We need a tracked bomb disposal robot with an arm and a claw. We build to order for single customers, mostly police and army search teams, about 50 a year. They use it to look at a suspect package, pick it up and carry it off while their people stay back. It's a premium product: reliability comes before price, but I don't want money spent where nobody gains.

It has to go through an 800 mm doorway and park in a van space 1.3 m long and 1.3 m high, aerials included. Keep it under 140 kg. On level ground it should lift 10 kg half a metre ahead of its own front, and reach 0.9 m ahead with nothing in the claw. On a 5° street it should still hold 2 kg half a metre out. The claw has to take boxes up to 250 mm wide without squeezing them out. It drives in at 1 m/s over rubble and kerbs, and works 3 hours on a charge; customers' logs average 400 W. Their chargers are 48 V. The operator must see ahead, behind and into the claw.

Expect rain, mud and 35 °C days; we sell it as IP65. If power or the radio link goes, nothing it holds may drop. People will lean on the parked claw, so allow 400 N straight down there, and the raised camera must take a 50 N shove from a branch. We have machining, sheet metal, welding and a small electronics bench in house, and the usual outside foundries, moulders, platers, gear cutters and printers. Customers keep these for years, so a unit must come apart with ordinary tools.

**Design reasoning**

**What sets the size: tipping**

A 10 kg package half a metre ahead of the tracks is a small load for a gearbox, but a large one for a robot 1.18 m long. The arm weighs about 34 kg, so its own weight counts for more than the package. The case to design for is therefore the whole moment about the front wheels. The motors come second.

The other cases are 400 N down on the parked claw, full track pull in mud, and spray on every joint.

**Main choices**

| Choice | Taken | Alternative, and why it loses |
|---|---|---|
| Arm's place | Turret 320 mm ahead of mid-length | At mid-length, a 740 mm upper arm folded back ends 804 mm astern, so the robot is 1.39 m long |
| Folding | Links side by side, 112 mm apart | One above the other lifts the forearm at least a box's 82 mm, and its mass with it |
| Joint drive | Worm, with the motor lying in the link | A gearmotor set across the link is 183 mm long, and the links' axes are 112 mm apart |
| Jaws | Parallelogram fingers | Plain fingers tilt about 30° each on a 250 mm box; rubber at a friction of 0.3 slips beyond 17° |
| Wheels | Eight sprung arms | Rigid wheels put a kerb's whole jolt into the hull |

**Chassis**

Two 10 mm side plates, pocketed to a 3 mm skin, are tied by nose, foredeck, step, beam and tail. The tracks are 120 mm wide, 700 mm over both. Lashing eyes bring the width to 713 mm.

The turret axis stands 18 mm behind the front wheels. The 7 kg battery lies at the tail, 0.72 m behind those wheels, and gives 7 × 9.81 × 0.72 = 49 N m against tipping. The chassis should hold 341 N m in all (about 91 kg at 0.38 m). I allow arm and payload 75 % of that, 256 N m. The computer works out the moment from joint angles, a strain sensor and a tilt sensor, and stops any move past the limit.

At 0.9 m from the turret, 10 kg takes 10 × 9.81 × 0.88 = 86 N m and leaves 170 N m for the arm itself.

**Torque needed and available**

A worm set passes about half its torque, so 32 to 1 multiplies the gearmotor by 16.

| Axis | Needs | Has, rated |
|---|---|---|
| Shoulder | Fully stretched: 10 kg at 2.08 m, 20 kg at 1.44 m, 14 kg at 0.4 m: 542 N m | 38 × 16 = 608, rated 600 |
| Elbow | 10 kg at 1.34 m, 20 kg at 0.7 m: 269 N m | 430 |
| Wrist | 10 kg at 0.45 m, 6 kg at 0.2 m: 56 N m | 90 |
| Turret | 10° side slope, 542 × sin 10° = 94 N m | 140 |
| Roll | 10 kg held 0.15 m off axis: 15 N m | 30 |
| Tracks | 128 kg up 10°, with drag: about 343 N | 2 × 55 / 0.0955 = 1,152 N |

Each finger gets 50 N m on a 168 mm link, so the pads press with at least 297 N. At a friction of 0.3 they hold 178 N; the package weighs 98 N.

**One joint unit, used three times**

Turret, shoulder and elbow share case, axle and worm set. The axle is 42CrMo4 with a 24 mm bore for the harness. Four 6 mm hardened dowels carry the torque: at the shoulder's 670 N m peak, 670 / 0.023 / 4 = 7.3 kN each, or 258 MPa of shear. The screws only clamp.

Two taper bearings 37 mm apart carry shoulder, elbow and wrist. The claw stands 100 mm beside the forearm, so 400 N on it loads the nearer wrist bearing with 400 × 114.5 / 37 = 1.2 kN. The turret rides on a crossed roller ring instead, so its axle has plain spacers.

The worm's lead angle is 6.2°. I don't rely on friction to hold it; every arm and track motor has a spring brake.

**Materials and processes at 50 a year**

Casting tools would not pay back at this volume, and milling lets one customer's robot differ from the next.

| Pieces | Material | Process, and what it asks |
|---|---|---|
| Hull plates, gear cases, boxes | 6061 | Milled, anodised; round pocket corners |
| Turret plate, cheek, swing arms, fingers, palm | 7075 | Turned or milled; kept for the loaded pieces |
| Link tubes | 6061 | Turned from thick tube, flanges milled square |
| Floor, hood, cradle, thin covers | 5052 | Laser-cut, folded where needed, 3 mm bend radius |
| Joint axles, sprocket shafts | 42CrMo4 | Turned, ground; seal lands hard chromed against mud |
| Idlers, carrier rollers | Acetal | Turned, milled |
| Tyres, jaw pads | Natural rubber | Moulded, bonded |
| Gaskets | EPDM, NBR, foam | Laser-cut |

Bought: tracks, motors, matched worm sets, bearings, seals, dampers, battery, computer, radio, contactor and cameras. A throated worm wheel needs a gear cutter.

**Power, leads and heat**

A 48 V pack, 25 Ah as drawn, slides out through a tail door. The stop button opens the drive supply and the brakes close, while radio and video stay on. If the link fails, the computer ramps the drives to rest first.

Plus, minus, CAN and video run through the hollow axles of turret, shoulder and elbow. Five of the six joint drivers sit in boxes that form part of the links, so only these four leads cross those joints. The roll and claw leads reach the wrist's hollow axle through a pod beside the forearm. A slip ring feeds the claw. Computer and radio stand on a solid tray clamped to the floor, which sheds their heat.

**Assembly and service**

1. Build the worm units on the bench.
2. Hang the turret unit under the foredeck, join the side plates, then close the floor with its electronics already on it.
3. Fit swing arms and wheels, lay on the tracks and draw the idlers forward.
4. Fit the turret plate and cheek, slide in the battery, then close the hatch and the hood, which already carries the mast.
5. Build the arm and claw aside, threading the harness at each joint, and screw the arm to the cheek.

A joint motor comes off without opening its grease room. The last flange of each link needs a ball-end driver.

**Check against the brief**

- 800 mm door: met, 713 mm over the lashing eyes.
- 1.3 m long and high: met, 1.18 m, and 1.13 m to the aerial tips.
- 140 kg: the budget is 110 kg and my sum of the pieces nearer 125 kg, or 128 kg with the larger pack. That is 12 kg under the limit on paper; weigh the first one.
- 10 kg at 0.5 m ahead: 0.63 m by the load chart. Empty at 0.9 m: 1.03 m. 2 kg on 5°: 0.68 m. All to be tested.
- 250 mm box: met, the pads open 300 mm and stay parallel.
- 1 m/s: met with the arm stowed, 2 turns/s × 0.6 m = 1.2 m/s. Rubble and kerbs are to be tested.
- 3 hours: 48 × 25 / 400 = 3.0 h. This has no reserve for an ageing pack, which will miss the target. The pack must grow to 36 Ah, for 48 × 36 × 0.8 / 400 = 3.46 h when worn to 80 %; to be tested. That adds about 3 kg, which the 341 N m leaves out, and at the same width and height 165 mm of length toward the nose, where the contactor and many of the leads above the tray must make way.
- 48 V charging: met, through the tail socket.
- Views: ahead and behind met, with cameras at nose, tail and mast. Into the claw is missed in bent poses: the wrist camera looks along the forearm and doesn't turn with the claw, so they rely on the mast. Two cameras on the hand must replace it, a quarter turn apart, because the palm of a rolled claw can hide the jaws from either one. Their 3 mm leads leave the wrist's 24 mm bore only a sixth full, but the video encoder must take both, and the view is to be checked at every roll angle.
- IP65: to be tested. The side covers of the driver boxes, the forearm head and the battery door have the least gasket squeeze to spare; spray those first.
- 35 °C: the computer should settle at 62 °C in shade, which must be set against its maker's limit before we order it. Sun is to be tested.
- Nothing drops: spring brakes close on every arm joint and on the claw. Their holding torque is to be tested. The camera head has only its worms.
- 400 N on the claw: 400 × 0.876 = 350 N m at the elbow, about 480 with the weight of forearm and hand. That is over the 430 rating but under the 560 peak. With the power off, the motor's brake sees at most 480 / 32 / 76 = 0.20 N m; to be tested. Tipping takes 52 of 341 N m.
- 50 N on the camera: 67 MPa in the mast pole. The hood joint is to be tested.
- Ordinary tools: met for covers, boards, motors and whole joints. Missed inside the joints, wheels and track drives, where shrunk worm wheels or pressed bearings need a bench press. Question to the buyer: may customers swap these as whole units and send the worn ones back to us?
- Years of use: not shown. The worm sets are sized for 1,500 hours; I need the customers' yearly hours from the buyer, and must then work out the life of bearings, seals and tracks.
- Cost: not costed. Bought units and milling hours must be priced before release, to find money spent where nobody gains.

The price of a short chassis with no ballast is a strict load chart. Beyond 10° downhill the arm stays stowed, and at the chart's edge the robot creeps at about 0.1 m/s.

I haven't yet drawn the two cameras on the hand or the 36 Ah pack into the model below. Both hold up its release, and so do the pricing and the buyer's answers on swapped units and yearly hours.

design.py (build123d, millimetres) builds the pieces and their assembly, and ends with product, the parts list, where each made piece names the folder of its shop programs. Part 1 of 6:

FILE: design.py
"""Tracked bomb disposal robot: sprung tracks, a worm-driven folding arm, a parallel claw and a camera mast."""

import functools
import math
from collections import defaultdict, namedtuple
from contextlib import contextmanager
from math import acos, asin, atan2, cos, degrees, hypot, pi, radians, sin, sqrt, tan

from build123d import *


# ---- Standards
PITCH = {3: 0.5, 4: 0.7, 5: 0.8, 6: 1, 8: 1.25, 10: 1.5}  # ISO 261
CLEAR = {3: 3.4, 4: 4.5, 5: 5.5, 6: 6.6, 8: 9, 10: 11}  # ISO 273
CAP_HEAD = {3: 5.5, 4: 7, 5: 8.5, 6: 10, 8: 13, 10: 16}  # ISO 4762
CAP_KEY = {3: 2.5, 4: 3, 5: 4, 6: 5, 8: 6, 10: 8}
LOW_KEY = {3: 2, 4: 2.5, 5: 3, 6: 4, 8: 5}  # ISO 7380 and ISO 10642
SUNK_HEAD = 2.24  # ISO 10642, times the thread
SHEET, PLATE, BEND_R = 2, 2.5, 3
SLIP = 0.05  # comes off pilots and plain journals
BONDED = 0.02  # comes off a journal that is set in retaining compound
PRESS, JOURNAL = 0.02, 0.01  # come off a rolling bearing's seat, and go on its shaft: ISO 286 N7, and k5 to m5
ACETAL_PRESS = 0.2  # comes off a seat in acetal, which then stays tight to 65 C
GASKET, GASKET_GAP, FOAM, FOAM_GAP = 1, 0.8, 5, 3.5  # as cut and as squeezed
SPONGE, SPONGE_GAP = 2, 1.4  # closed-cell, as cut and as squeezed, under thin covers whose screws stand far apart
SHIM = 0.5  # picked at assembly to take the end float out of a bearing pair
LEAD_IN = 0.5
SMALL_DOWEL, SMALL_DOWEL_DEPTH, SMALL_DOWEL_HOLE = (4, 12), 8, 4.01  # ISO 8734 m6, pressed in so deep, and the reamer for its free end

# ---- Hull
HULL_IN, SIDE_T, SKIN = 184, 10, 3
HULL_OUT = HULL_IN + SIDE_T
RAIL_OUT, RAIL_T, RAIL_FRONT = 226, 8, -330
FLOOR_Z = 115
FORE_Z, FORE_T, FORE_SKIN, FORE_BACK = 270, 10, 5, -195
DECK_Z, HOOD_Z = 302, 379
NOSE_Y, NOSE_T, CHIN_Z, CHIN_LIP, NOSE_TIP = -490, 12, 172, 12, -522
PROW = (-472, 240, 62)  # y, z and radius of the side plates' round noses
STEP_Y, HATCH_BACK, HOOD_Y, HOOD_BACK, TAIL_Y, HOOD_HALF = -255, 200, 207, 561, 565, 208
TAIL_T, TAIL_Z = 10, 180
BEAM_Y, BEAM_W, BEAM_H = 200, 28, 18
KEEL_FRONT, KEEL_BACK, FLOOR_LIP = -350, 485, 17
NOSE_BAY, LAMP_X, LAMP_Z, NOSE_EYE_Z, NOSE_CAMERA_Z = 108, 135, 216, 186, 222
LAMP_SEAT = NOSE_Y - 2
TAIL_CAMERA_Z, TAIL_VENT_X, TAIL_CAMERA_X, TAIL_SOCKET_X = 255, -152, -106, 120
NOSE_TIES = [(NOSE_Y + NOSE_T / 2, z) for z in (190, 240)]
FORE_TIES = [(y, FORE_Z - FORE_T / 2) for y in (-425, -355, -265, -215)]
STEP_TIES = [(y, 283) for y in (-243, -207)]
BEAM_TIES = [(BEAM_Y + y, 287.5) for y in (-7, 7)]
TAIL_TIES = [(TAIL_Y - TAIL_T / 2, z) for z in (215, 275)]
FAIRING_SCREWS, FAIRING_SINK = [(-435, 282), (-480, 212), (-350, 282), (-350, 200)], 11
FLUTE_W, FLUTE_DEPTH, FLUTE_Y = 7, 5, (-345, -390, -435, -475)
PROW_FLUTES = [(130, FLUTE_W), (172, 5)]  # angle and width
RAIL_SCREWS = [(HULL_IN + SIDE_T / 2, y) for y in (-315, -140, 20, 160, 350, 540)]
FLOOR_SCREWS = [(HULL_IN + SIDE_T / 2, y) for y in (-330, -130, 70, 270, 460)]
CHIN_SCREWS = [(x, NOSE_Y + NOSE_T / 2) for x in (-112, -36, 36, 112)]
STERN_SCREWS = [(x, TAIL_Y - TAIL_T / 2) for x in (-135, -64, 64, 135)]
HATCH_FRONT_SCREWS, HATCH_BACK_SCREWS = [(172, -225), (100, -215), (30, -203)], [(172, 193), (57.5, 193)]
HATCH_SIDE_SCREWS = [(HULL_IN + SIDE_T / 2, y) for y in range(-160, 150, 75)]
BROW_SCREWS = [(s * 90, NOSE_Y + NOSE_T / 2) for s in (-1, 1)]
NOSE_PLATE_SCREWS = [(x, 181) for x in (-90, -54, -18, 18, 54, 90)] + [(s * x, z) for s in (-1, 1) for x, z in ((90, 225), (70, 247), (26, 247))]
HOOD_POST = (12, 24)
HOOD_POSTS = [(HOOD_HALF - SHEET - HOOD_POST[0] / 2, y + s * (SHEET + HOOD_POST[1] / 2)) for y, s in ((HOOD_Y, 1), (HOOD_BACK, -1))]
DECK_EYES = [(205, y) for y in (-260, 175)]
SIDE_POCKETS = [(-338, -250, 129, 229), (-202, -20, 129, 218), (-15, 168, 129, 218), (216, 436, 129, 218), (-122, 88, 223, 280), (296, 436, 223, 280), (136, 184, 223, 280), (-283, -215, 234, 257)]
END_POCKETS = [[(-468, 182), (-362, 133), (-362, 256), (-468, 256)], [(441, 129), (482, 129), (545, 204), (441, 204)]]

# ---- Running gear
TRACK_X, TRACK_W, TRACK_PITCH, BELT_T = 290, 120, 60, 8
CLEAT_H, GUIDE_H = 10, 14
GROUND = BELT_T + CLEAT_H
WHEEL_IN, WHEEL_OUT, TYRE_T = 20, 46, 8
ROAD_D, FRONT_D, IDLER_D, CARRIER_D = 130, 160, 160, 100
IDLER, SPROCKET = (-490, 270), (482, 250)
CARRIERS = [(-185, 320), (215, 340)]
SPROCKET_TEETH = 10
SPROCKET_D = round(SPROCKET_TEETH * TRACK_PITCH / pi) - BELT_T
BOGIE_Y, BOGIE_Z, SWING_L, SWING_HALF = (-226, 192), 140, 120, 16
SWING_LUG = (75, 30)
DAMPER_L, DAMPER_STROKE = 110, 15
DAMPER_PIN_D = 8  # ISO 2338 m6, pressed into both lugs
SPRING_D, SPRING_WIRE, SPRING_L, SPRING_FREE, SPRING_SEAT = 32, 5.5, 68, 70.5, 22  # 83 N/mm: 970 N at a front wheel on its stop
PIVOT_BUSH, PIVOT_FLANGE = (25, 28, 11.5), (35, 1.5)
PIVOT_HUB_D, PIVOT_HALF, PIVOT_PLAY = 42, 41, 0.1
WHEEL_BEARING = (20, 42, 12)  # 6004
HUB_HALF = 42
DRIVE_BEARING = (30, 55, 13)  # 6006
DRIVE_SEAL = (36, DRIVE_BEARING[1], 7)  # DIN 3760
DRIVE_SPIGOT, DRIVE_PCD = 70, 90  # 80 mm gearbox flange
BRACKET_IN, BRACKET_OUT, BRACKET_SCREW = 209, 223, 17
KNEE_T, KNEE_H, KNEE_HALF, KNEE_SCREW = 11, 42, 24, (17, 22)
SPROCKET_HUB, SPROCKET_KEY, DRIVE_KEY = (-9, 25), (8, 7, 28), (6, 6, 36)  # two DIN 6885 B at each end of the shaft
SPROCKET_KEY_Z, DRIVE_KEY_Z = 9.5, -131

# ---- Arm
TURRET_Y, TURRET_D, TURRET_TOP = -320, 210, 284
SHOULDER_Z, UPPER_X, UPPER_L, UPPER_RISE = 408, 14, 740, 10
FORE_X, FORE_L, FORE_RISE = -98, 895, 9
HAND_X = 2
TUBE_D, TUBE_BORE, FLANGE, FLANGE_T, FLANGE_PITCH, TUBE_PILOT, PILOT_DEPTH = 75, 69, 78, 7, 62, 73, 3
TUBE_SHORT, TUBE_MIDDLE, TUBE_LONG = 60, 160, 220
TAPPED_FLANGE_T, FLANGE_TAPS = 10, (48, 67)  # a tube's far flange takes screws from inside the next box
BOX_L, BOX_HALF, BOX_END, BOX_LEDGE, BOX_LID_T = 200, 41, 16, -31, 3
BOX_ROOM, BOX_WEB, BOX_SEAT = 26, 2, 10.5
BOX_LID_SCREWS = [(x, s * 32) for x in (26, 75, 125, 174) for s in (-1, 1)]
BOX_BOSSES = (52, 100, 148)
BOX_SIDE_SCREWS = [(x, s * 32) for x in BOX_BOSSES for s in (-1, 1)] + [(x, 0) for x in (14, BOX_L - 14)]
HEAD_R, HEAD_FACE, HEAD_SCREW_PCD = 50, 75, 90
CHEEK_T, CHEEK_R, CHEEK_CAP_PCD, CHEEK_WAY = 30, 60, 78, 16
CHEEK_SCREWS = [(12, y) for y in (-46, -26, 26, 46)]
SLEW = (80, 165, 22)  # bolted crossed roller ring
SLEW_INNER_PCD, SLEW_OUTER_PCD, SLEW_SCREWS, SLEW_Z = 97, 148, 10, 238
SLEW_SEAL, TURRET_ROOM = (130, 165, 13), 76  # DIN 3760
POT_D, POT_Z, POT_PCD = 176, 228, 194
TURRET_COVER_SCREWS = [(-58, 0), (30, 52), (30, -52)]

# ---- Worm units: z along the joint toward its output, x toward the motor
# A set: module, teeth, the worm's pitch diameter and length, half the wheel's rim, the worm's bearing and its distance from the middle,
# the worm's seal, and the hexagon that drives it
WormSet = namedtuple("WormSet", "module teeth worm_d worm_l rim_half bearing span seal flats")
BIG_SET = WormSet(3.5, 32, 32, 50, 14, (20, 42, 15), 36, (20, 30, 7), 12)  # 32004
WRIST_SET = WormSet(2.5, 32, 24, 44, 8, (15, 35, 11.75), 34, (15, 26, 7), 8)  # 30202
HUB_LOW, HUB_HIGH, WHEEL_BACKLASH, WHEEL_SHRINK = -7, 15, 0.2, 0.08
BIG_R, WRIST_R = 75, 60
BIG_OFFSET, WRIST_OFFSET = (s * (gears.module * gears.teeth + gears.worm_d) / 2 for s, gears in ((-1, BIG_SET), (1, WRIST_SET)))
CASE_HALF, CASE_FACE, CASE_WALL, CAP_T, CASE_SCREW_IN = 39, 80, 11, 4, 6
WRIST_NOSE = -62
TAPER_BEARING = (40, 62, 15)  # 32908
REAR_SEAL = (40, 55, 6)  # DIN 3760
BEARING_LOW, BEARING_HIGH = HUB_LOW - TAPER_BEARING[2], HUB_HIGH + TAPER_BEARING[2]
GEAR_FLOOR, LOOP_FLOOR, CABLE_FLOOR, BOSS_D = -15.5, -22.5, -30, 68
OUTPUT_D, OUTPUT_PCD, OUTPUT_Z, AXLE_BORE = 60, 42, 48, 24
DOWEL, DOWEL_PCD, DOWEL_DEPTH, DOWEL_ANGLES = (6, 16), 46, 9, (30, 150, 210, 330)  # ISO 8734
MATE_Z = OUTPUT_Z - PILOT_DEPTH
SLEEVE_SEAT, SLEEVE_PCD, WORM_SEAL_X, WORM_END, MOTOR_FACE, MOTOR_PCD = 62, 56, 57, 66, 70, 60
WORM_SOCKET = 23
CUP_LAND = 3  # what bears on a worm bearing's cup is no wider, so that cone and cage run free
MOTOR_SHAFT_L = MOTOR_FACE - WORM_END + WORM_SOCKET - 0.4
# A gear motor: its diameter, and the lengths of its parts
GearMotor = namedtuple("GearMotor", "d gearbox motor brake encoder")
BIG_MOTOR, SMALL_MOTOR = GearMotor(52, 65, 86, 20, 12), GearMotor(42, 55, 65, 20, 12)
ROLL_MOTOR, CLAW_MOTOR = GearMotor(32, 42, 43, 20, 12), GearMotor(40, 48, 44, 18, 12)
BRAKE_D, ENCODER_D = 38, 28
WAY_D, WAY_OFFSET, WAY_Z = 12.5, 18.5, -23.5  # harness way past the motor; an XT30 plug goes through
FILLER, WRIST_FILLER = (73, -15), (57, -8)  # x of the spot face, and y
SENSOR_R, SENSOR_L, SENSOR_GAP = 40, 15, 0.5
CODE_RING, WRIST_RING_T = (2 * SENSOR_R - 4, 2 * SENSOR_R + 4), 2  # its two tracks lie either side of the sensor's axis
CODE_RING_Z = CABLE_FLOOR + SENSOR_L + SENSOR_GAP
ROLLER_AT, ROLLER_D, ROLLER_W = (-58, 116), 54, 27
ROLLER_PIN_D = 10  # ISO 2338 m6, pressed into both lugs
FORK_SCREWS = [(x, s * 18) for x in (-8, 12) for s in (-1, 1)]
POD_IN, POD_OUT, POD_TUBE_Y, POD_TUBE_L, POD_PITCH, POD_PCD = -58, -108, 71, 195, 40, 40
POD_MIDDLE = (POD_IN + POD_OUT) / 2
POD_BOX_L, POD_BOX_TOP, POD_BOX_WALL, POD_GLAND = 125, 27, 4, (75, -8)
NIPPLE_THREAD, NIPPLE_SEAL, NIPPLE_FLOAT = (20, 1), (24, 32), 0.75
POD_SIDE_SCREWS = [(-30, 91), (55, 91), (0, -32), (57, 26), (-32, 30)]  # the last halves the longest side
POD_FRONT_SCREWS = [(y, POD_MIDDLE + s * 20) for y in (56, 80) for s in (-1, 1)]
POD_BOX_SCREWS = [(22, 32), (22, -26), (100, 32), (100, -26)]

# ---- Hand: z along the claw from the wrist axis
HAND_HALF, HAND_DEEP, HAND_COVER_T = 55, 50, 6
HAND_FOOT, HAND_NECK, HAND_TOP, PALM_Z = -55, 140, 166, 174
HAND_ROOM = 45
HAND_COVER_SCREWS = [(s * 50, z) for s in (-1, 1) for z in (-48, 45, 118)]
HAND_HEAD_SCREWS = [(s * 50, t * 36) for s in (-1, 1) for t in (-1, 1)]
BLOCK_SCREWS, BLOCK_TOE_SCREWS = [(s * 19, z) for s in (-1, 1) for z in (89, 131)], [(s * 19, 55) for s in (-1, 1)]
HAND_CAP_PCD = 63
HEAD_BLANK_SCREWS = [(s * 45, HAND_NECK + 15) for s in (-1, 1)]
ROLL_BEARING = (50, 65, 7)  # 6810
ROLL_TEETH, PINION_TEETH, ROLL_GEAR_Z, ROLL_PLATE_Z, RING_PLATE_Z = 63, 17, 129, 110.5, -2  # module 1
ROLL_HUB_Z, ROLL_KEY, PINION_BUSH, PINION_PIN = 122, (4, 4, 16), (6, 9, 10), (6, 24)
PINION_BUSH_PROUD = 0.7  # its end is the pinion's thrust face
ROLL_CENTRE = (ROLL_TEETH + PINION_TEETH) / 2
ROLL_POSTS, RING_POST_L = [(-35, 35), (-35, -35), (35, -35)], ROLL_PLATE_Z - RING_PLATE_Z - PLATE
ROLL_MOTOR_PCD, CLAW_MOTOR_PCD, CLAW_MOTOR_Z, SLIP_RING_PCD = 25, 34, 144, 35
ROLL_CARRIER_T, ROLL_CARRIER_PCD, ROLL_DOWEL_ANGLES, ROLL_SHAFT, ROLL_SPIGOT = 8, 77, (105, 345), 8, 14
PALM_SCREWS = [(s * 18, t * 26) for s in (-1, 1) for t in (-1, 1)]

# ---- Claw: z from the finger axes
FINGER_Z, PALM_FOOT, PALM_HALF, PALM_TOP, PALM_LID_T = 35, 5, 20, 47, 5
CLAW_SET, CLAW_BUSH = WormSet(2, 24, 19, 28, 8, (10, 24, 9), 20, None, 8), (10, 16, 8)  # 51100
CLAW_BORE = CLAW_SET.bearing[1] + 1  # the housing washers centre themselves on the balls
FINGER_X = (CLAW_SET.module * CLAW_SET.teeth + CLAW_SET.worm_d) / 2
LINK = (-10, 168)  # from a link's lower pin to its upper one
OUTER_PIN = (43.5, -2)  # from the inner link's pin to the outer one's
LINK_T, OUTER_HALF, LINK_GAP, FINGER_PCD = 7, 8, 0.5, 22
LINK_POSTS = [(13, 92), (13, 106)]
JAW_TIP, JAW_FACE, JAW_BACK, PAD_T = 143, -17.5, -1.5, 6
PAD_SPAN, PAD_VEE, PAD_PLATE_T = (23, JAW_TIP - 4), (24, 4), 3
PAD_SCREWS = [(0, z) for z in range(66, 130, 19)]
PAD_SEAT, JAW_POCKET = JAW_FACE + PAD_PLATE_T, JAW_BACK - 7.5
PALM_LID_SCREWS = [(s * 8.5, 36) for s in (-1, 1)] + [(s * 15, -25.5) for s in (-1, 1)]
CLAW_OPEN = 60

# ---- Deck fittings
MAST, MAST_D, MAST_FOOT_H, MAST_TOP, MAST_PCD = (113, 362), 20, 50, 872, 42
MAST_BLOCK, MAST_BLOCK_H = 42, 50
MAST_PLATE_Y, MAST_PLATE_T = (335, 435), 5
PAN_PITCH, PAN_H, HORN_D, HORN_PCD, TILT_Z, YOKE_X, YOKE_T = 33, 44, 32, 25, 80, 44, 6
GLAND_THREAD, GLAND_H, GLAND_LEADS = (12, 1.5), 19, [(0, -2), (0, 2)]  # EN 62444
AERIALS = [(s * 167, 420) for s in (-1, 1)]
AERIAL_POST_H, AERIAL_L = 77, 675
STOP_BUTTON, GREEN_BUTTONS, MAIN_SWITCH = (-164, 360), [(-178, 305), (-178, 275)], (155, 290)
HOOD_SOCKET, DECK_SOCKET, SPARE_PORT = (113, 290), (145, -300), (78, 322)
HOOD_TOP_SCREW, HOOD_FRONT_SCREW = (78, 299), (163, 366)

# ---- Inside the hull
TRAY = [(-172, -115), (-60, -115), (-60, -60), (172, -60), (172, 225), (-45, 225), (-45, 370), (-172, 370)]
TRAY_STUDS, STUD_L, BOARD_POST, LUG_T = [(-162, -100), (160, 122)], 15, (3, 4.2, 10), 3
BATTERY, BATTERY_Z, BATTERY_PLUG, BATTERY_PLUG_SPAN = (108, 375, 92), 191, (56, 26, 30), 68
BATTERY_PLUG_Y = TAIL_Y - BATTERY[1] - BATTERY_PLUG[1] / 2
CRADLE_HALF, CRADLE_TOP = BATTERY[0] / 2 + 0.5, DECK_Z - BEAM_H
CRADLE_SCREWS = [(s * 70, BEAM_Y + t * 7) for s in (-1, 1) for t in (-1, 1)]
DOOR_T, DOOR_SCREWS = 5, [(s * 68, z) for s in (-1, 1) for z in (208, 266)]
DRIVER_BOARD, POWER_BOARD, BOARD_T, BOARD_EDGE = (80, 50), (120, 80), 1.6, 4
DRIVER_PLUGS = {"supply": (-24, 19), "onward": (-11, 19), "motor": (16, 19), "bus": (-27, -20), "encoder": (-16, -20), "sensor": (-4.6, -20), "load": (5.5, -20), "bus onward": (15, -20), "brake": (26, -20)}
POWER_PLUGS = {"arm": (-36, 32), "turret": (-50, -2), "contactor": (-16, 32), "battery": (8, 32), "converter": (30, 32), "switch": (-40, -33), "stop": (-25, -33), "start": (-10, -33), "coil": (5, -33), "link": (20, -33), "charger": (48, 14), "tracks": (-50, -21)}


# ---- Sketching

WAYS = {"+X": (1, 0, 0), "-X": (-1, 0, 0), "+Y": (0, 1, 0), "-Y": (0, -1, 0), "+Z": (0, 0, 1), "-Z": (0, 0, -1)}


def polar(r, angle, about=(0, 0)):
    return (about[0] + r * cos(radians(angle)), about[1] + r * sin(radians(angle)))


def circle_of(count, pcd, start=0, about=(0, 0)):
    return [polar(pcd / 2, start + 360 * k / count, about) for k in range(count)]


def corners(w, h=None, about=(0, 0)):
    return [(about[0] + s * w / 2, about[1] + t * (h or w) / 2) for s in (-1, 1) for t in (-1, 1)]


def both_sides(points):
    return [(s * u, v) for s in (-1, 1) for u, v in points]


def mirrored(points):
    """A whole outline from its right half."""
    return [*points, *((-p[0], *p[1:]) for p in reversed(points))]


def disc(d, at=(0, 0)):
    return Face(Wire.make_circle(d / 2, Plane((*at, 0))))


def outline(points):
    """A polygon of corners (u, v) or (u, v, radius)."""
    bends = []
    for before, here, after in zip([points[-1], *points], points, [*points[1:], points[0]]):
        p = Vector(here[:2])
        if len(here) < 3 or not here[2]:
            bends.append([p])
            continue
        a, b = (Vector(before[:2]) - p).normalized(), (Vector(after[:2]) - p).normalized()
        half = acos(a.dot(b)) / 2
        leg = here[2] / tan(half)
        bends.append([p + a * leg, p + (a + b).normalized() * (here[2] / sin(half) - here[2]), p + b * leg])
    return joined(bends)


def joined(bends):
    """The face inside corners and three-point arcs that straight lines join."""
    edges = []
    for bend, following in zip(bends, [*bends[1:], bends[0]]):
        if len(bend) == 3:
            edges.append(Edge.make_three_point_arc(*bend))
        if (Vector(bend[-1]) - Vector(following[0])).length > 1e-6:
            edges.append(Edge.make_line(bend[-1], following[0]))
    face = Face(Wire(edges))
    return face if face.normal_at().Z > 0 else -face


def wraps(circles):
    """Where a band, laid anticlockwise round circles (u, v, radius), meets each, and how far it wraps it, in degrees."""
    leave = [degrees(atan2(b[1] - a[1], b[0] - a[0]) - acos((a[2] - b[2]) / hypot(b[0] - a[0], b[1] - a[1]))) for a, b in zip(circles, [*circles[1:], circles[0]])]
    return [(start, (end - start) % 360) for start, end in zip([leave[-1], *leave], leave)]


def band(circles):
    """The face inside that band."""
    return joined([[polar(c[2], start + sweep * k / 2, c) for k in range(3)] if c[2] else [c[:2]] for c, (start, sweep) in zip(circles, wraps(circles))])


def rect(u0, u1, v0, v1, r=0):
    return rounded([(u0, v0), (u1, v0), (u1, v1), (u0, v1)], r)


def rounded(points, r):
    return outline([(*p, r) for p in points])


def square(w, h=None, r=0, at=(0, 0)):
    return rect(at[0] - w / 2, at[0] + w / 2, at[1] - (h or w) / 2, at[1] + (h or w) / 2, r)


def slot(a, b, w):
    return band([(*a, w / 2), (*b, w / 2)])


def hexagon(flats):
    return outline(circle_of(6, flats / cos(pi / 6)))


def flatted(d, flat):
    """A round with one flat, that far from its middle."""
    half = sqrt(d * d / 4 - flat * flat)
    return joined([[(flat, half), (-d / 2, 0), (flat, -half)]])


def softened(face, r):
    return face.fillet_2d(r, face.vertices())


def sector(r0, r1, start, end, r, about=(0, 0), spoke=0):
    """A window between two radii and two angles, less half a spoke at each side, with round corners."""
    arcs = [[polar(radius, a, about) for a in (start + degrees(asin(spoke / 2 / radius)), (start + end) / 2, end - degrees(asin(spoke / 2 / radius)))] for radius in (r1, r0)]
    return softened(joined([arcs[0], arcs[1][::-1]]), r)


# ---- Features of the part that is being built


def swept(axis, low, high, faces):
    low, high = sorted((low, high))
    plane = {"X": Plane.YZ.offset(low), "Y": Plane.XZ.offset(-high), "Z": Plane.XY.offset(low)}[axis]
    return dict(to_extrude=[plane * face for sketch in faces for face in sketch.faces()], amount=high - low, dir=plane.z_dir)


def pad(axis, low, high, *faces):
    """Extrudes sketches along an axis; they are drawn in the other two, in the order x, y, z."""
    extrude(**swept(axis, low, high, faces))


def pocket(axis, low, high, *faces):
    extrude(**swept(axis, low, high, faces), mode=Mode.SUBTRACT)


def half_section(points):
    """A face in the xz plane from corners (diameter, z) or (diameter, z, chamfer)."""
    out = []
    for before, here, after in zip([points[-1], *points], points, [*points[1:], points[0]]):
        p, *others = (Vector(q[0] / 2, 0, q[1]) for q in (here, before, after))
        out += [p + (q - p).normalized() * here[2] for q in others] if len(here) > 2 else [p]
    return Face(Wire.make_polygon(out))


def turned(*points, mode=Mode.ADD):
    revolve(half_section(points), Axis.Z, mode=mode)


def spots(side, at, points):
    """Places on the face that looks to one side, each with z pointing out of it."""
    k = "XYZ".index(side[1])
    return [Plane((*p[:k], at, *p[k:2]), x_dir=WAYS["+Y" if k == 0 else "+X"], z_dir=WAYS[side]).location for p in points]


def drilled(places, *profile):
    tool = Solid.revolve(half_section([(0, profile[0][1]), *profile]), 360, Axis.Z)
    if places:
        add([tool.moved(place) for place in places], mode=Mode.SUBTRACT)


def holes(places, d, depth):
    drilled(places, (d, 0), (d, -depth), (0, -depth))


def seats(places, d, depth):
    """Flat-bottomed bores with a lead-in."""
    drilled(places, (d + 2 * LEAD_IN, 0), (d, -LEAD_IN), (d, -depth), (0, -depth))


def tapped(places, m, depth):
    """Blind threads, drilled three pitches deeper."""
    core, bottom = round(m - PITCH[m], 1), depth + 3 * PITCH[m]
    drilled(places, (m, 0), (m, -depth), (core, -depth), (core, -bottom), (0, -bottom - core / 2 * tan(radians(20))))


def pin_seats(places, d, depth):
    """Blind holes, reamed to a press fit."""
    drilled(places, (d - PRESS, 0), (d - PRESS, -depth), (d - 0.2, -depth), (d - 0.2, -depth - 2), (0, -depth - 2))


def dowel_holes(places, d=SMALL_DOWEL_HOLE):
    """Blind holes, reamed to push onto the ends of small dowels."""
    pilot, depth = SMALL_DOWEL[0] - 0.2, SMALL_DOWEL[1] - SMALL_DOWEL_DEPTH + 0.3
    drilled(places, (d, 0), (d, -depth), (pilot, -depth), (pilot, -depth - 1.5), (0, -depth - 1.5))


def countersunk(places, m, depth):
    head = SUNK_HEAD * m
    drilled(places, (head, 0), (CLEAR[m], (CLEAR[m] - head) / 2), (CLEAR[m], -depth), (0, -depth))


def counterbored(places, m, sink, depth):
    drilled(places, (CAP_HEAD[m] + 1, 0), (CAP_HEAD[m] + 1, -sink), (CLEAR[m], -sink), (CLEAR[m], -depth), (0, -depth))


def rim(part, side):
    """The outer edges of the face that lies furthest to one side."""
    way = Axis((0, 0, 0), WAYS[side])
    return part.faces().filter_by(way).sort_by(way)[-1].outer_wire().edges()


def cut_teeth(module, teeth, low, high, backlash):
    """Involute gaps of 20 degrees, with a tooth on +x."""
    pitch_r = module * teeth / 2
    base_r, root_r, tip_r = pitch_r * cos(radians(20)), pitch_r - 1.25 * module, pitch_r + 1.1 * module

    def half_gap(r):
        press = acos(min(base_r / r, 1))
        return degrees((pi * module / 2 + backlash) / (2 * pitch_r) + tan(press) - press - tan(radians(20)) + radians(20))

    foot_r = max(root_r, base_r) if teeth < 30 else root_r
    radii = (foot_r, (foot_r + tip_r) / 2, tip_r)
    flanks = [[polar(r, -half_gap(r)) for r in radii], [(tip_r + module, 0)], [polar(r, half_gap(r)) for r in radii[::-1]]]
    gap = joined([*flanks, *([polar(root_r, s * half_gap(root_r))] for s in (1, -1))])
    tool = Solid.extrude(Pos(0, 0, low - 0.1) * gap, (0, 0, high - low + 0.2))
    add([Rot(0, 0, 360 * (k + 0.5) / teeth) * tool for k in range(teeth)], mode=Mode.SUBTRACT, clean=False)


def wheel_d(gears):
    return gears.module * (gears.teeth + 3)


def cut_throated_teeth(gears):
    """The throat, and the gaps that a right-handed worm sweeps as it rolls round the wheel; a tooth stands on +x."""
    module, pitch_r, worm_r = gears.module, gears.module * gears.teeth / 2, gears.worm_d / 2
    centres, hob_r, top = pitch_r + worm_r, worm_r + 1.2 * module, wheel_d(gears) / 2 + 0.5

    def flank(r, z, side):
        """The point at radius r and height z that the thread's flank reaches furthest."""
        mesh, reached = acos(min((centres - sqrt(hob_r**2 - z**2)) / r, 1)), []
        for turn in (mesh * k / 40 for k in range(-40, 41)):
            rise = centres - r * cos(turn)
            half_thread = (pi * module / 2 + WHEEL_BACKLASH) / 2 - (hypot(rise, z) - worm_r) * tan(radians(20))
            reached.append(side * turn + (half_thread + side * (module / 2 * atan2(z, rise) - r * sin(turn))) / pitch_r)
        return Vector(*polar(r, degrees(side * max(reached))), z)

    def gap(z):
        root = centres - sqrt(hob_r**2 - z**2)
        a, b = ([flank(root + (top - root) * k / 7, z, side) for k in range(8)] for side in (-1, 1))
        sides = [Edge.make_spline(points, parameters=list(range(8))) for points in (a, b[::-1])]
        return Wire([sides[0], Edge.make_line(a[-1], b[-1]), sides[1], Edge.make_line(b[0], a[0])])

    add(Solid.make_torus(centres, worm_r - module), mode=Mode.SUBTRACT)
    tool = Solid.make_loft([gap((gears.rim_half + 0.1) * k / 3) for k in range(-3, 4)])
    add([Rot(0, 0, 360 * (k + 0.5) / gears.teeth) * tool for k in range(gears.teeth)], mode=Mode.SUBTRACT, clean=False)


def cut_worm(module, pitch_d, length):
    """A right-handed single start of 40 degrees about z, with a groove on +x at z = 0."""
    lead, depth, tip = pi * module, 2.25 * module, pi * module / 2 - 2.5 * module * tan(radians(20))
    root = pitch_d / 2 + module - depth
    mouth = tip / 2 + (depth + 0.3) * tan(radians(20))
    section = Face(Wire.make_polygon([(root, 0, -tip / 2), (root + depth + 0.3, 0, -mouth), (root + depth + 0.3, 0, mouth), (root, 0, tip / 2)]))
    groove = Solid.sweep(section, Wire([Edge.make_helix(lead, lead, pitch_d / 2)]), is_frenet=True)
    turns = int(length / 2 / lead + 1.5)
    for k in range(-turns, turns):
        add(Pos(0, 0, k * lead) * groove, mode=Mode.SUBTRACT, clean=False)


def bent_strip(points, t=SHEET):
    """The section of a sheet whose left face runs through these corners, with the shop's bend radius."""
    line = [Vector(p) for p in points]
    ways = [(b - a).normalized() for a, b in zip(line, line[1:])]
    left, right = [], []
    for p, a, b in zip(line, [ways[0], *ways], [*ways, ways[-1]]):
        turn, normal = a.cross(b).Z, Vector(a.Y + b.Y, -a.X - b.X) / (1 + a.dot(b))
        q, bent = p + normal * t, abs(turn) > 1e-6
        left.append((p.X, p.Y, bent * (BEND_R + t * (turn < 0))))
        right.append((q.X, q.Y, bent * (BEND_R + t * (turn > 0))))
    return outline(right + left[::-1])


def gasket(shape, screws, d=CLEAR[3], t=GASKET):
    with BuildPart() as part:
        pad("Z", 0, t, shape)
        holes(spots("+Z", t, screws), d, t)
    return part.part


def other_hand(shape):
    with BuildPart() as part:
        add(shape)
        mirror(about=Plane.YZ, mode=Mode.REPLACE)
    return part.part


# ---- Suspension geometry


def swing_arms():
    """For each road wheel, front to rear: pivot, wheel centre, damper foot, damper head, wheel diameter, and 1 if it trails."""
    out = []
    for y, way, d in zip(sorted(BOGIE_Y * 2), (-1, 1, -1, 1), (FRONT_D, ROAD_D, ROAD_D, ROAD_D)):
        drop = asin((BOGIE_Z - GROUND - d / 2) / SWING_L)
        wheel, foot = ((y + way * (u * cos(drop) + v * sin(drop)), BOGIE_Z - u * sin(drop) + v * cos(drop)) for u, v in ((SWING_L, 0), SWING_LUG))
        out.append(((y, BOGIE_Z), wheel, foot, (foot[0], foot[1] + DAMPER_L), d, way))
    return out


POSTS = [(y, BOGIE_Z) for y in BOGIE_Y] + [arm[3] for arm in swing_arms()]

# ---- Hull, drawn in the robot's frame; its left side is +x

FLOOR_LINE = [(NOSE_Y, CHIN_Z), (NOSE_Y + FLOOR_LIP, CHIN_Z), (KEEL_FRONT, FLOOR_Z), (KEEL_BACK, FLOOR_Z), (TAIL_Y - FLOOR_LIP, TAIL_Z), (TAIL_Y, TAIL_Z)]
FLUTES = [slot((y, DECK_Z - FLUTE_DEPTH + FLUTE_W / 2), (y, DECK_Z + FLUTE_W), FLUTE_W) for y in FLUTE_Y]
FLUTES += [slot(*(polar(PROW[2] + out, angle, PROW) for out in (w / 2 - FLUTE_DEPTH, w)), w) for angle, w in PROW_FLUTES]
KNEE_SCREWS = [(y + s * KNEE_SCREW[0], DECK_Z - RAIL_T - KNEE_SCREW[1]) for y, _ in CARRIERS for s in (-1, 1)]


@functools.cache
def make_left_side_plate():
    with BuildPart() as part:
        pad("X", HULL_IN, HULL_OUT, band([PROW, (NOSE_Y, CHIN_Z, 0), (KEEL_FRONT, FLOOR_Z, 0), (KEEL_BACK, FLOOR_Z, 0), (TAIL_Y, TAIL_Z, 0), (TAIL_Y, DECK_Z, 0)]))
        pocket("X", HULL_IN, HULL_OUT, *(outline([end, (*lip, BEND_R + SHEET), keel, (end[0], FLOOR_Z)]) for end, lip, keel in (FLOOR_LINE[:3], FLOOR_LINE[:2:-1])))
        fillet(part.edges().filter_by(Axis.X).group_by(Axis.Z)[0], BEND_R)
        pocket("X", HULL_IN, HULL_OUT, rect(RAIL_FRONT, TAIL_Y, DECK_Z - RAIL_T, DECK_Z), *FLUTES)
        pocket("X", HULL_IN, HULL_OUT - SKIN, *(rect(*p, 10.5) for p in SIDE_POCKETS), *(rounded(p, 10.5) for p in END_POCKETS))
        countersunk(spots("+X", HULL_OUT, NOSE_TIES + FORE_TIES + STEP_TIES), 5, SIDE_T)
        countersunk(spots("+X", HULL_OUT, BEAM_TIES), 4, SIDE_T)
        holes(spots("+X", HULL_OUT, TAIL_TIES), CLEAR[4], SIDE_T)
        holes(spots("+X", HULL_OUT, FAIRING_SCREWS + KNEE_SCREWS), 6, SIDE_T)
        seats(spots("+X", HULL_OUT, POSTS), 20, 5)
        holes(spots("+X", HULL_OUT, POSTS), CLEAR[10], SIDE_T)
        seats(spots("+X", HULL_OUT, [SPROCKET]), DRIVE_SPIGOT, SIDE_T)
        holes(spots("+X", HULL_OUT, circle_of(4, DRIVE_PCD, 45, SPROCKET)), CLEAR[6], SIDE_T)
        tapped(spots("+Z", DECK_Z - RAIL_T, RAIL_SCREWS), 4, 10)
        tapped(spots("-Z", FLOOR_Z, FLOOR_SCREWS), 4, 10)
    return part.part


def make_right_side_plate():
    return other_hand(make_left_side_plate())


def bracket_screws(y):
    return [((BRACKET_IN + BRACKET_OUT) / 2, y + s * BRACKET_SCREW) for s in (-1, 1)]


def side_rail(side):
    """The left one has a row of lashing slots, the right one two eyes."""
    sided = lambda points: [(side * x, y) for x, y in points]
    with BuildPart() as part:
        pad("Y", RAIL_FRONT, TAIL_Y, outline(sided([(HULL_IN, DECK_Z - RAIL_T), (RAIL_OUT, DECK_Z - RAIL_T), (RAIL_OUT, DECK_Z - 3), (RAIL_OUT - 3, DECK_Z), (HULL_IN, DECK_Z)])))
        countersunk(spots("+Z", DECK_Z, sided(RAIL_SCREWS)), 4, RAIL_T)
        holes(spots("+Z", DECK_Z, sided(HOOD_POSTS)), CLEAR[5], RAIL_T)
        holes(spots("+Z", DECK_Z, sided(HATCH_SIDE_SCREWS)), 4, RAIL_T)
        holes(spots("+Z", DECK_Z, sided([p for y, _ in CARRIERS for p in bracket_screws(y)])), CLEAR[6], RAIL_T)
        pocket("Z", DECK_Z - RAIL_T, DECK_Z - SKIN, *(rect(side * 202, side * 222, *span, 8.5) for span in ((-160, 160), (275, 495))))
        if side > 0:
            pocket("Z", DECK_Z - 4, DECK_Z, *(slot((197, y), (197, y + 26), 4.5) for y in range(-130, 180, 40)))
        else:
            holes(spots("+Z", DECK_Z, sided(DECK_EYES)), 6, RAIL_T)
    return part.part


def make_left_rail():
    return side_rail(1)


def make_right_rail():
    return side_rail(-1)


SLIDE_T, SLIDE_H, SLIDE_TOE, SLIDE_AHEAD, SLIDE_BACK, TENSION_SEAT = 16, 40, 17, 7, 22, -519  # the idler's foot and its travel


@functools.cache
def make_left_fairing():
    """Guides the idler's foot, which the tension screw draws forward."""
    with BuildPart() as part:
        pad("X", HULL_OUT, RAIL_OUT, band([PROW, (-460, 197, 35), (RAIL_FRONT + 30, 155, 0), (RAIL_FRONT + 30, DECK_Z, 0)]))
        fillet(rim(part, "+X"), 12)
        pocket("X", HULL_OUT, RAIL_OUT, rect(RAIL_FRONT, RAIL_FRONT + 40, FLOOR_Z, HOOD_Z))
        pocket("X", HULL_OUT, HULL_OUT + SLIDE_T, rect(IDLER[0] - SLIDE_TOE - SLIDE_AHEAD, IDLER[0] + 24 + SLIDE_BACK, IDLER[1] - SLIDE_H / 2, IDLER[1] + SLIDE_H / 2, 6.5))
        pocket("X", HULL_OUT, RAIL_OUT, slot((IDLER[0] - SLIDE_AHEAD, IDLER[1]), (IDLER[0] + SLIDE_BACK, IDLER[1]), 27))
        pocket("X", HULL_OUT, RAIL_OUT - 4, rounded([(-468, 174), (-362, 167), (-362, 212), (-336, 212), (-336, 270), (-362, 270), (-362, 292), (-423, 292), (-423, 270), (-440, 270), (-440, 245), (-468, 245)], 8.5))
        pocket("X", HULL_OUT, HULL_OUT + SLIDE_T, *FLUTES)
        counterbored(spots("+X", RAIL_OUT, FAIRING_SCREWS), 6, FAIRING_SINK, RAIL_OUT - HULL_OUT)
        pocket("Y", TENSION_SEAT - 20, TENSION_SEAT, slot((HULL_IN, IDLER[1]), (HULL_OUT + SLIDE_T / 2, IDLER[1]), 15))
        holes(spots("-Y", TENSION_SEAT, [(HULL_OUT + SLIDE_T / 2, IDLER[1])]), CLEAR[8], 10)
    return part.part


def make_right_fairing():
    return other_hand(make_left_fairing())


def tie_holes(points, m):
    tapped(spots("+X", HULL_IN, points) + spots("-X", -HULL_IN, points), m, 12)


NOSE_WINDOW = rect(-85, 85, 190, 240, 10.5)
NOSE_PLATE = rect(3 - NOSE_BAY, NOSE_BAY - 3, CHIN_Z + 2, 254, 10)
NOSE_FACE = NOSE_Y - GASKET_GAP - SHEET


def make_nose():
    top, back = FORE_Z - FORE_T, NOSE_Y + NOSE_T
    with BuildPart() as part:
        pad("X", -HULL_IN, HULL_IN, outline([(back, CHIN_Z), (back, top), (NOSE_Y, top), (NOSE_TIP, 240), (NOSE_TIP, 228), (NOSE_Y, CHIN_Z)]))
        pocket("Y", NOSE_TIP, NOSE_Y, rect(-NOSE_BAY, NOSE_BAY, CHIN_Z, top), rect(-154.5, 154.5, 240, top + 10, 4.5))
        pocket("Y", NOSE_TIP, LAMP_SEAT, *(rect(s * LAMP_X - 21, s * LAMP_X + 21, CHIN_Z - 10, LAMP_Z + 11, 4.5) for s in (-1, 1)))
        pocket("Y", NOSE_TIP, NOSE_Y, *(rect(s * LAMP_X - 21, s * LAMP_X + 21, CHIN_Z - 10, 202, 4.5) for s in (-1, 1)))
        holes(spots("-Y", LAMP_SEAT, both_sides([(LAMP_X, LAMP_Z)])), 10.2, back - LAMP_SEAT)
        holes(spots("-Y", NOSE_Y, both_sides([(LAMP_X, NOSE_EYE_Z)])), 8, NOSE_T)
        pocket("Y", NOSE_Y, back, NOSE_WINDOW)
        tapped(spots("-Z", CHIN_Z, CHIN_SCREWS), 4, 10)
        tapped(spots("-Y", NOSE_Y, NOSE_PLATE_SCREWS), 3, 7)
        tapped(spots("+Z", top, BROW_SCREWS), 5, 10)
        tie_holes(NOSE_TIES, 5)
    return part.part


def make_nose_plate():
    with BuildPart() as part:
        pad("Y", NOSE_Y - SHEET, NOSE_Y, NOSE_PLATE)
        holes(spots("+Y", NOSE_Y, NOSE_PLATE_SCREWS), CLEAR[3], SHEET)
        holes(spots("+Y", NOSE_Y, [(0, NOSE_CAMERA_Z)]), 22.3, SHEET)
    return part.part


def make_nose_gasket():
    return gasket(NOSE_PLATE - NOSE_WINDOW, NOSE_PLATE_SCREWS)


BROW_TOP, BROW_SINK = FORE_Z + 8, 5.5


def make_brow():
    """The ribbed bumper over the nose camera."""
    front = NOSE_TIP - 4
    with BuildPart() as part:
        pad("Y", front, -470, outline(mirrored([(149.8, 240), (149.8, 246), (117.8, BROW_TOP)])))
        pocket("X", -150, 150, rect(NOSE_Y, -460, 230, FORE_Z), rect(front, -505, 266, BROW_TOP))
        pocket("Z", 240, 258, rect(-NOSE_BAY, NOSE_BAY, front + 7, -480, 6.5))
        pocket("Y", front, front + 2, *(slot((x, 230), (x, 258), 4.5) for x in range(-98, 99, 14)))
        counterbored(spots("+Z", BROW_TOP, BROW_SCREWS), 5, BROW_SINK, 10)
    return part.part

def make_foredeck():
    with BuildPart() as part:
        pad("Z", FORE_Z - FORE_T, FORE_Z, rect(-HULL_IN, HULL_IN, NOSE_Y, FORE_BACK))
        pocket("Z", FORE_Z - FORE_T, FORE_Z - FORE_SKIN, rect(-166, 166, -472, -428, 10.5), *(rounded([(s * x, y) for x, y in ((166, -423), (166, -203), (45, -203), (108, -272), (108, -368), (55, -423))], 10.5) for s in (-1, 1)))
        seats(spots("+Z", FORE_Z, [(0, TURRET_Y)]), POT_D, FORE_T)
        holes(spots("+Z", FORE_Z, circle_of(8, POT_PCD, 22.5, (0, TURRET_Y))), 5, FORE_T)
        holes(spots("+Z", FORE_Z, BROW_SCREWS), CLEAR[5], FORE_T)
        holes(spots("+Z", FORE_Z, [DECK_SOCKET]), 22.3, FORE_T)
        tie_holes(FORE_TIES, 5)
    return part.part


TURRET_WELL = disc(TURRET_D + 6, (0, TURRET_Y))


def make_deck_step():
    with BuildPart() as part:
        pad("Z", FORE_Z, DECK_Z, rect(-HULL_IN, HULL_IN, STEP_Y, FORE_BACK))
        pocket("Z", FORE_Z, DECK_Z, TURRET_WELL)
        pocket("Z", FORE_Z, DECK_Z - SKIN, *(rect(s * 107, s * 163, STEP_Y + 4, FORE_BACK - 4, 6.5) for s in (-1, 1)))
        tapped(spots("+Z", DECK_Z, both_sides(HATCH_FRONT_SCREWS)), 4, 10)
        tie_holes(STEP_TIES, 5)
    return part.part


def make_deck_beam():
    with BuildPart() as part:
        pad("Z", DECK_Z - BEAM_H, DECK_Z, square(2 * HULL_IN, BEAM_W, at=(0, BEAM_Y)))
        pocket("Z", DECK_Z - BEAM_H, DECK_Z - SKIN, *(square(80, BEAM_W - 6, 6.5, (x, BEAM_Y)) for x in (-120, 0, 120)))
        tapped(spots("-Z", CRADLE_TOP, CRADLE_SCREWS), 4, 10)
        tapped(spots("+Z", DECK_Z, both_sides(HATCH_BACK_SCREWS)), 4, 10)
        tie_holes(BEAM_TIES, 4)
    return part.part


TAIL_FITTINGS = [(x, TAIL_CAMERA_Z) for x in (TAIL_VENT_X, TAIL_CAMERA_X, TAIL_SOCKET_X)]
DOORWAY = rect(-CRADLE_HALF - SHEET - 0.3, CRADLE_HALF + SHEET + 0.3, BATTERY_Z - SHEET, CRADLE_TOP, 4.5)
DOOR = rect(-79, 79, TAIL_Z + 1, CRADLE_TOP + 8, 8)


def make_tail():
    with BuildPart() as part:
        pad("Y", TAIL_Y - TAIL_T, TAIL_Y, rect(-HULL_IN, HULL_IN, TAIL_Z, DECK_Z) - DOORWAY)
        pad("Y", TAIL_Y - TAIL_T - 8, TAIL_Y - TAIL_T, *(disc(14, p) for p in DOOR_SCREWS))
        tapped(spots("+Y", TAIL_Y, DOOR_SCREWS), 5, 12)
        holes(spots("+Y", TAIL_Y, TAIL_FITTINGS), 22.3, TAIL_T)
        tapped(spots("-Z", TAIL_Z, STERN_SCREWS), 4, 10)
        tie_holes(TAIL_TIES, 4)
    return part.part


def make_battery_door():
    """Four thumb screws free it; the pack then slides out astern, under the stowed arm."""
    with BuildPart() as part:
        pad("Z", 0, DOOR_T, DOOR)
        holes(spots("+Z", DOOR_T, DOOR_SCREWS), CLEAR[5], DOOR_T)
    return part.part


def make_door_gasket():
    """Uncut in the middle, where it presses the pack onto its plug."""
    return gasket(DOOR, DOOR_SCREWS, CLEAR[5])


def make_battery_cradle():
    """Hangs from the deck beam and lies in the tail's doorway."""
    front, back = BATTERY_PLUG_Y - 15, TAIL_Y - 1
    with BuildPart() as part:
        pad("Y", front, back, bent_strip(mirrored([(-80, CRADLE_TOP), (-CRADLE_HALF, CRADLE_TOP), (-CRADLE_HALF, BATTERY_Z)])))
        pocket("X", -80, 80, *(rect(*span, BATTERY_Z + 50, DECK_Z, 5) for span in ((front - 10, BEAM_Y - BEAM_W / 2), (BEAM_Y + BEAM_W / 2, back + 10))))
        holes(spots("+Z", BATTERY_Z, BATTERY_PLUG_SCREWS), 5.4, SHEET)
        holes(spots("+Z", CRADLE_TOP, CRADLE_SCREWS), CLEAR[4], SHEET)
    return part.part


BELLY_SCREWS = both_sides(FLOOR_SCREWS)


def floor_screws():
    return [place for z, points in ((FLOOR_Z, BELLY_SCREWS), (CHIN_Z, CHIN_SCREWS), (TAIL_Z, STERN_SCREWS)) for place in spots("-Z", z - SHEET, points)]


def make_floor():
    with BuildPart() as part:
        pad("X", -HULL_OUT, HULL_OUT, bent_strip(FLOOR_LINE))
        pad("Z", CHIN_Z - SHEET, CHIN_Z, outline(mirrored([(NOSE_BAY - 3, NOSE_Y - CHIN_LIP, 6), (NOSE_BAY - 3, NOSE_Y)])))  # the lip under the nose plate
        holes(floor_screws(), CLEAR[4], SHEET)
        holes(spots("+Z", FLOOR_Z, UNIT_STUDS + TRAY_STUDS), 4, SHEET)
    return part.part


HATCH = rect(-HULL_OUT, HULL_OUT, STEP_Y, HATCH_BACK, 3) - TURRET_WELL
HATCH_SCREWS = both_sides(HATCH_FRONT_SCREWS + HATCH_SIDE_SCREWS + HATCH_BACK_SCREWS)
HATCH_TOP = DECK_Z + SPONGE_GAP + SHEET


def make_hatch():
    with BuildPart() as part:
        pad("Z", HATCH_TOP - SHEET, HATCH_TOP, HATCH)
        holes(spots("+Z", HATCH_TOP, HATCH_SCREWS), CLEAR[4], SHEET)
    return part.part


def make_hatch_gasket():
    return gasket(HATCH - rect(-HULL_IN, HULL_IN, FORE_BACK, BEAM_Y - BEAM_W / 2, 6), HATCH_SCREWS, CLEAR[4], SPONGE)


HOOD_INSET, HOOD_FOOT = BEND_R + SHEET, DECK_Z + FOAM_GAP
MAST_SCREWS = circle_of(4, MAST_PCD, 45, MAST)


def earth_screws():
    return spots("+Z", HOOD_Z, [HOOD_TOP_SCREW]) + spots("-Y", HOOD_Y, [HOOD_FRONT_SCREW])


def make_hood():
    """Folded from one sheet; its rim presses into a foam gasket."""
    with BuildPart() as part:
        pad("Y", HOOD_Y + HOOD_INSET, HOOD_BACK - HOOD_INSET, bent_strip([(-HOOD_HALF, HOOD_FOOT), (-HOOD_HALF, HOOD_Z), (HOOD_HALF, HOOD_Z), (HOOD_HALF, HOOD_FOOT)]))
        pad("X", HOOD_INSET - HOOD_HALF, HOOD_HALF - HOOD_INSET, bent_strip([(HOOD_Y, HOOD_FOOT), (HOOD_Y, HOOD_Z), (HOOD_BACK, HOOD_Z), (HOOD_BACK, HOOD_FOOT)]))
        for y in (HOOD_Y, HOOD_BACK - SHEET):
            pad("Y", y, y + SHEET, rect(BEND_R - HOOD_HALF, HOOD_HALF - BEND_R, HOOD_FOOT, HOOD_Z - HOOD_INSET - SHEET))
        holes(spots("+Z", HOOD_Z, MAST_SCREWS), CLEAR[4], SHEET)
        holes(spots("+Z", HOOD_Z, [MAST, STOP_BUTTON, MAIN_SWITCH, *GREEN_BUTTONS, *AERIALS]), 16.2, SHEET)
        holes(spots("+Z", HOOD_Z, [HOOD_SOCKET]), 22.3, SHEET)
        holes(spots("+Z", HOOD_Z, [SPARE_PORT]), 10.2, SHEET)
        holes(earth_screws(), CLEAR[4], SHEET)
    return part.part


def make_hood_post():
    """Bonded into a corner of the hood, which it closes; its foot limits the foam's squeeze."""
    with BuildPart() as part:
        pad("Z", FOAM_GAP, HOOD_Z - SHEET - DECK_Z, square(*HOOD_POST, BEND_R + 0.5))
        fillet(rim(part, "+Z"), BEND_R)
        pad("Z", 0, FOAM_GAP, disc(11))
        tapped(spots("-Z", 0, [(0, 0)]), 5, 10)
    return part.part


def make_hood_gasket():
    outer = rounded(mirrored([(BRACKET_IN, HATCH_BACK + 2), (BRACKET_IN, 242), (HOOD_HALF + 3, 250), (HOOD_HALF + 3, TAIL_Y)]), 2)
    return gasket(outer - rect(-HULL_IN - 5, HULL_IN + 5, BEAM_Y + BEAM_W / 2, TAIL_Y - TAIL_T, 3), both_sides(HOOD_POSTS), 12, FOAM)


def make_mast_plate():
    """Bonded under the hood, it leads a push on the mast or an aerial into the side walls."""
    with BuildPart() as part:
        pad("Z", -MAST_PLATE_T, 0, rect(HOOD_INSET - HOOD_HALF + 1, HOOD_HALF - HOOD_INSET - 1, *MAST_PLATE_Y, 5))
        holes(spots("+Z", 0, MAST_SCREWS), CLEAR[5], MAST_PLATE_T)
        holes(spots("+Z", 0, [MAST, STOP_BUTTON, *AERIALS]), 16.5, MAST_PLATE_T)
    return part.part


# Units on the tray: centre, size, and the distance between their two studs, along x
UNITS = {
    "Track controller": [((s * 92, 175), (90, 70, 32), 102) for s in (-1, 1)],
    "Computer": [((-95, 65), (120, 90, 45), 132)],
    "Radio": [((85, -18), (100, 70, 30), 112)],
    "Converter": [((-95, -18), (90, 60, 25), 102)],
    "Contactor": [((0, 115), (40, 40, 55), 52)],
    "Brake chopper": [((-105, 330), (80, 60, 30), 92)],
}
POWER_BOARD_AT, TURRET_BOARD_AT = (100, 70), (-110, -82)


def board_holes(size, at=(0, 0)):
    return corners(size[0] - 2 * BOARD_EDGE, size[1] - 2 * BOARD_EDGE, at)


def unit_screws(at, span):
    return [(at[0] + s * span / 2, at[1]) for s in (-1, 1)]


BATTERY_PLUG_SCREWS = unit_screws((0, BATTERY_PLUG_Y), BATTERY_PLUG_SPAN)
UNIT_STUDS = [p for units in UNITS.values() for at, _, span in units for p in unit_screws(at, span)]
BOARD_POSTS = board_holes(POWER_BOARD, POWER_BOARD_AT) + board_holes(DRIVER_BOARD, TURRET_BOARD_AT)
TRAY_TOP, BOARD_Z = FLOOR_Z + PLATE, FLOOR_Z + BOARD_POST[2]


def make_tray():
    """Clamped in thermal paste between the units' whole bases and the floor, it spreads their heat over the belly.
    With 64 W in still air, the computer settles 27 K above outdoors and the radio 24 K."""
    with BuildPart() as part:
        pad("Z", FLOOR_Z, TRAY_TOP, rounded(TRAY, 8))
        holes(spots("+Z", TRAY_TOP, UNIT_STUDS + TRAY_STUDS), 4.8, PLATE)  # ISO 273, coarse
        holes(spots("+Z", TRAY_TOP, BOARD_POSTS), BOARD_POST[1], PLATE)
    return part.part


# ---- Running gear; round pieces have z pointing outboard, from the middle of the track

WALL = HULL_OUT - TRACK_X  # where the hull's side lies on that axis


def track_wheels(grow=0):
    road = [(*arm[1], arm[4] / 2) for arm in swing_arms()]
    wheels = [(*IDLER, IDLER_D / 2), road[0], road[-1], (*SPROCKET, SPROCKET_D / 2), *((*c, CARRIER_D / 2) for c in CARRIERS[:0:-1])]
    return [(y, z, r + grow) for y, z, r in wheels]


def track_marks(shift):
    """Places on the belt's cord line, a pitch apart: y, z, and the angle of the outward normal."""
    wheels, runs = track_wheels(BELT_T / 2), []
    for wheel, following, (start, sweep) in zip(wheels, [*wheels[1:], wheels[0]], wraps(wheels)):
        a, b = polar(wheel[2], start + sweep, wheel), polar(following[2], start + sweep, following)
        runs += [(wheel[2] * radians(sweep), wheel, start), (hypot(b[0] - a[0], b[1] - a[1]), a, start + sweep)]
    length = sum(run[0] for run in runs)
    count, marks = round(length / TRACK_PITCH), []
    for k in range(count):
        along = (k + shift) * length / count
        for span, at, angle in runs:
            if along <= span:
                break
            along -= span
        if len(at) == 3:
            angle += degrees(along / at[2])
        marks.append((*(polar(at[2], angle, at) if len(at) == 3 else polar(along, angle + 90, at)), angle))
    return marks


def make_track():
    def along(shift):
        return [Pos(0, y, z) * Rot(angle - 90, 0, 0) for y, z, angle in track_marks(shift)]

    skin = BELT_T / 2
    with BuildPart() as cleat:
        pad("X", 2 - TRACK_W / 2, TRACK_W / 2 - 2, outline(mirrored([(9, skin - 2), (6, skin + CLEAT_H, 2)])))
    with BuildPart() as guide:
        pad("X", -3.5, 3.5, outline(mirrored([(5, -skin - GUIDE_H), (11, 2 - skin)])))
    with BuildPart() as window:
        Box(20, 30, 3 * BELT_T)
    with BuildPart() as part:
        pad("X", -TRACK_W / 2, TRACK_W / 2, band(track_wheels(BELT_T)))
        pocket("X", -TRACK_W / 2, TRACK_W / 2, band(track_wheels()))
        add([place * window.part for place in along(0.5)], mode=Mode.SUBTRACT)
        add([place * cleat.part for place in along(0)] + [place * Pos(s * 14.5, 0, 0) * guide.part for place in along(0) for s in (-1, 1)])
    return part.part


def spoke_windows(count, r0, r1, spoke, low, high, r=3.5):
    pocket("Z", low, high, *(sector(r0, r1, 360 * k / count, 360 * (k + 1) / count, r, spoke=spoke) for k in range(count)))


def make_sprocket():
    root = SPROCKET_D / 2
    with BuildPart() as part:
        teeth = [360 * k / SPROCKET_TEETH for k in range(SPROCKET_TEETH)]
        shape = joined([bend for a in teeth for bend in ([polar(root + 12, a - 2.6)], [polar(root + 12, a + 2.6)], [polar(root, a + turn) for turn in (7, 18, 29)])])
        pad("Z", -9, 9, softened(shape, 4.5))
        pad("Z", *SPROCKET_HUB, disc(48))
        for s in (-1, 1):
            pocket("Z", s * 4, s * 9, disc(168) - disc(48))
        spoke_windows(6, 32, 78, 12, -9, 9, 6.5)
        seats(spots("-Z", SPROCKET_HUB[0], [(0, 0)]), DRIVE_BEARING[0], SPROCKET_HUB[1] - SPROCKET_HUB[0])
        pocket("Z", *SPROCKET_HUB, square(DRIVE_BEARING[0] + 6.6, SPROCKET_KEY[0]))  # two DIN 6885 keyways
    return part.part


def make_sprocket_shaft():
    """The seal's land runs out into the mud, so it is plunge-ground and hard chromed."""
    d, nose, inner, end = DRIVE_BEARING[0] + JOURNAL, DRIVE_BEARING[0] - SLIP, WALL - 5, SPROCKET_HUB[1] - 0.5
    with BuildPart() as part:
        turned((0, -150), (20 - SLIP, -150, 1), (20 - SLIP, inner - 5), (d, inner - 5, 1), (d, inner - 1.6), (28.6, inner - 1.6), (28.6, inner), (d, inner), (d, -31), (DRIVE_SEAL[0], -31, 1), (DRIVE_SEAL[0], SPROCKET_HUB[0], 1), (nose, SPROCKET_HUB[0]), (nose, end, 1), (0, end))
        for s in (-1, 1):
            pocket("X", s * 11, s * 16, slot((0, SPROCKET_KEY_Z - SPROCKET_KEY[2] / 2), (0, end + 2), SPROCKET_KEY[0]))
            pocket("X", s * 6.5, s * 11, slot((0, -152), (0, DRIVE_KEY_Z + DRIVE_KEY[2] / 2), DRIVE_KEY[0]))
        tapped(spots("+Z", end, [(0, 0)]), 8, 16)
    return part.part


def make_drive_housing():
    bore, inner = DRIVE_BEARING[1] - PRESS, WALL - 5
    with BuildPart() as part:
        turned((bore, inner, LEAD_IN), (DRIVE_SPIGOT - SLIP, inner, LEAD_IN), (DRIVE_SPIGOT - SLIP, WALL), (104, WALL), (104, WALL + 8), (64, WALL + 8), (64, -23, 1), (bore, -23, LEAD_IN), (bore, -44), (49, -44), (49, inner + 13), (bore, inner + 13))
        pocket("Z", WALL, WALL + 8, disc(120) - square(80))
        holes(spots("-Z", WALL, circle_of(4, DRIVE_PCD, 45)), CLEAR[6], 8)
    return part.part


def end_cap(d, t, m):
    with BuildPart() as part:
        turned((0, 0), (d, 0), (d, t, 1), (0, t))
        countersunk(spots("+Z", t, [(0, 0)]), m, t)
    return part.part


def make_hub_cap():
    return end_cap(26, 5, 6)


def make_shaft_cap():
    return end_cap(44, 7, 8)


def road_disc(d):
    rim_d = d - 2 * TYRE_T
    with BuildPart() as part:
        turned((20, SWING_HALF, LEAD_IN), (26, SWING_HALF), (26, WHEEL_IN), (32, WHEEL_IN), (32, 35), (rim_d - 8, 35), (rim_d - 8, WHEEL_IN), (rim_d, WHEEL_IN, LEAD_IN), (rim_d, WHEEL_OUT, LEAD_IN), (rim_d - 8, WHEEL_OUT), (rim_d - 8, HUB_HALF), (20, HUB_HALF))
        spoke_windows(8, 20, rim_d / 2 - 5, 6, WHEEL_IN, WHEEL_OUT)
    return part.part


def make_road_wheel():
    return road_disc(ROAD_D)


def make_front_wheel():
    return road_disc(FRONT_D)


def tyre(d):
    with BuildPart() as part:
        turned((d - 2 * TYRE_T, WHEEL_IN), (d, WHEEL_IN), (d, WHEEL_OUT), (d - 2 * TYRE_T, WHEEL_OUT))
        fillet(part.edges().filter_by(GeomType.CIRCLE).group_by(SortBy.RADIUS)[-1], 3)
    return part.part


def make_road_tyre():
    return tyre(ROAD_D)


def make_front_tyre():
    return tyre(FRONT_D)
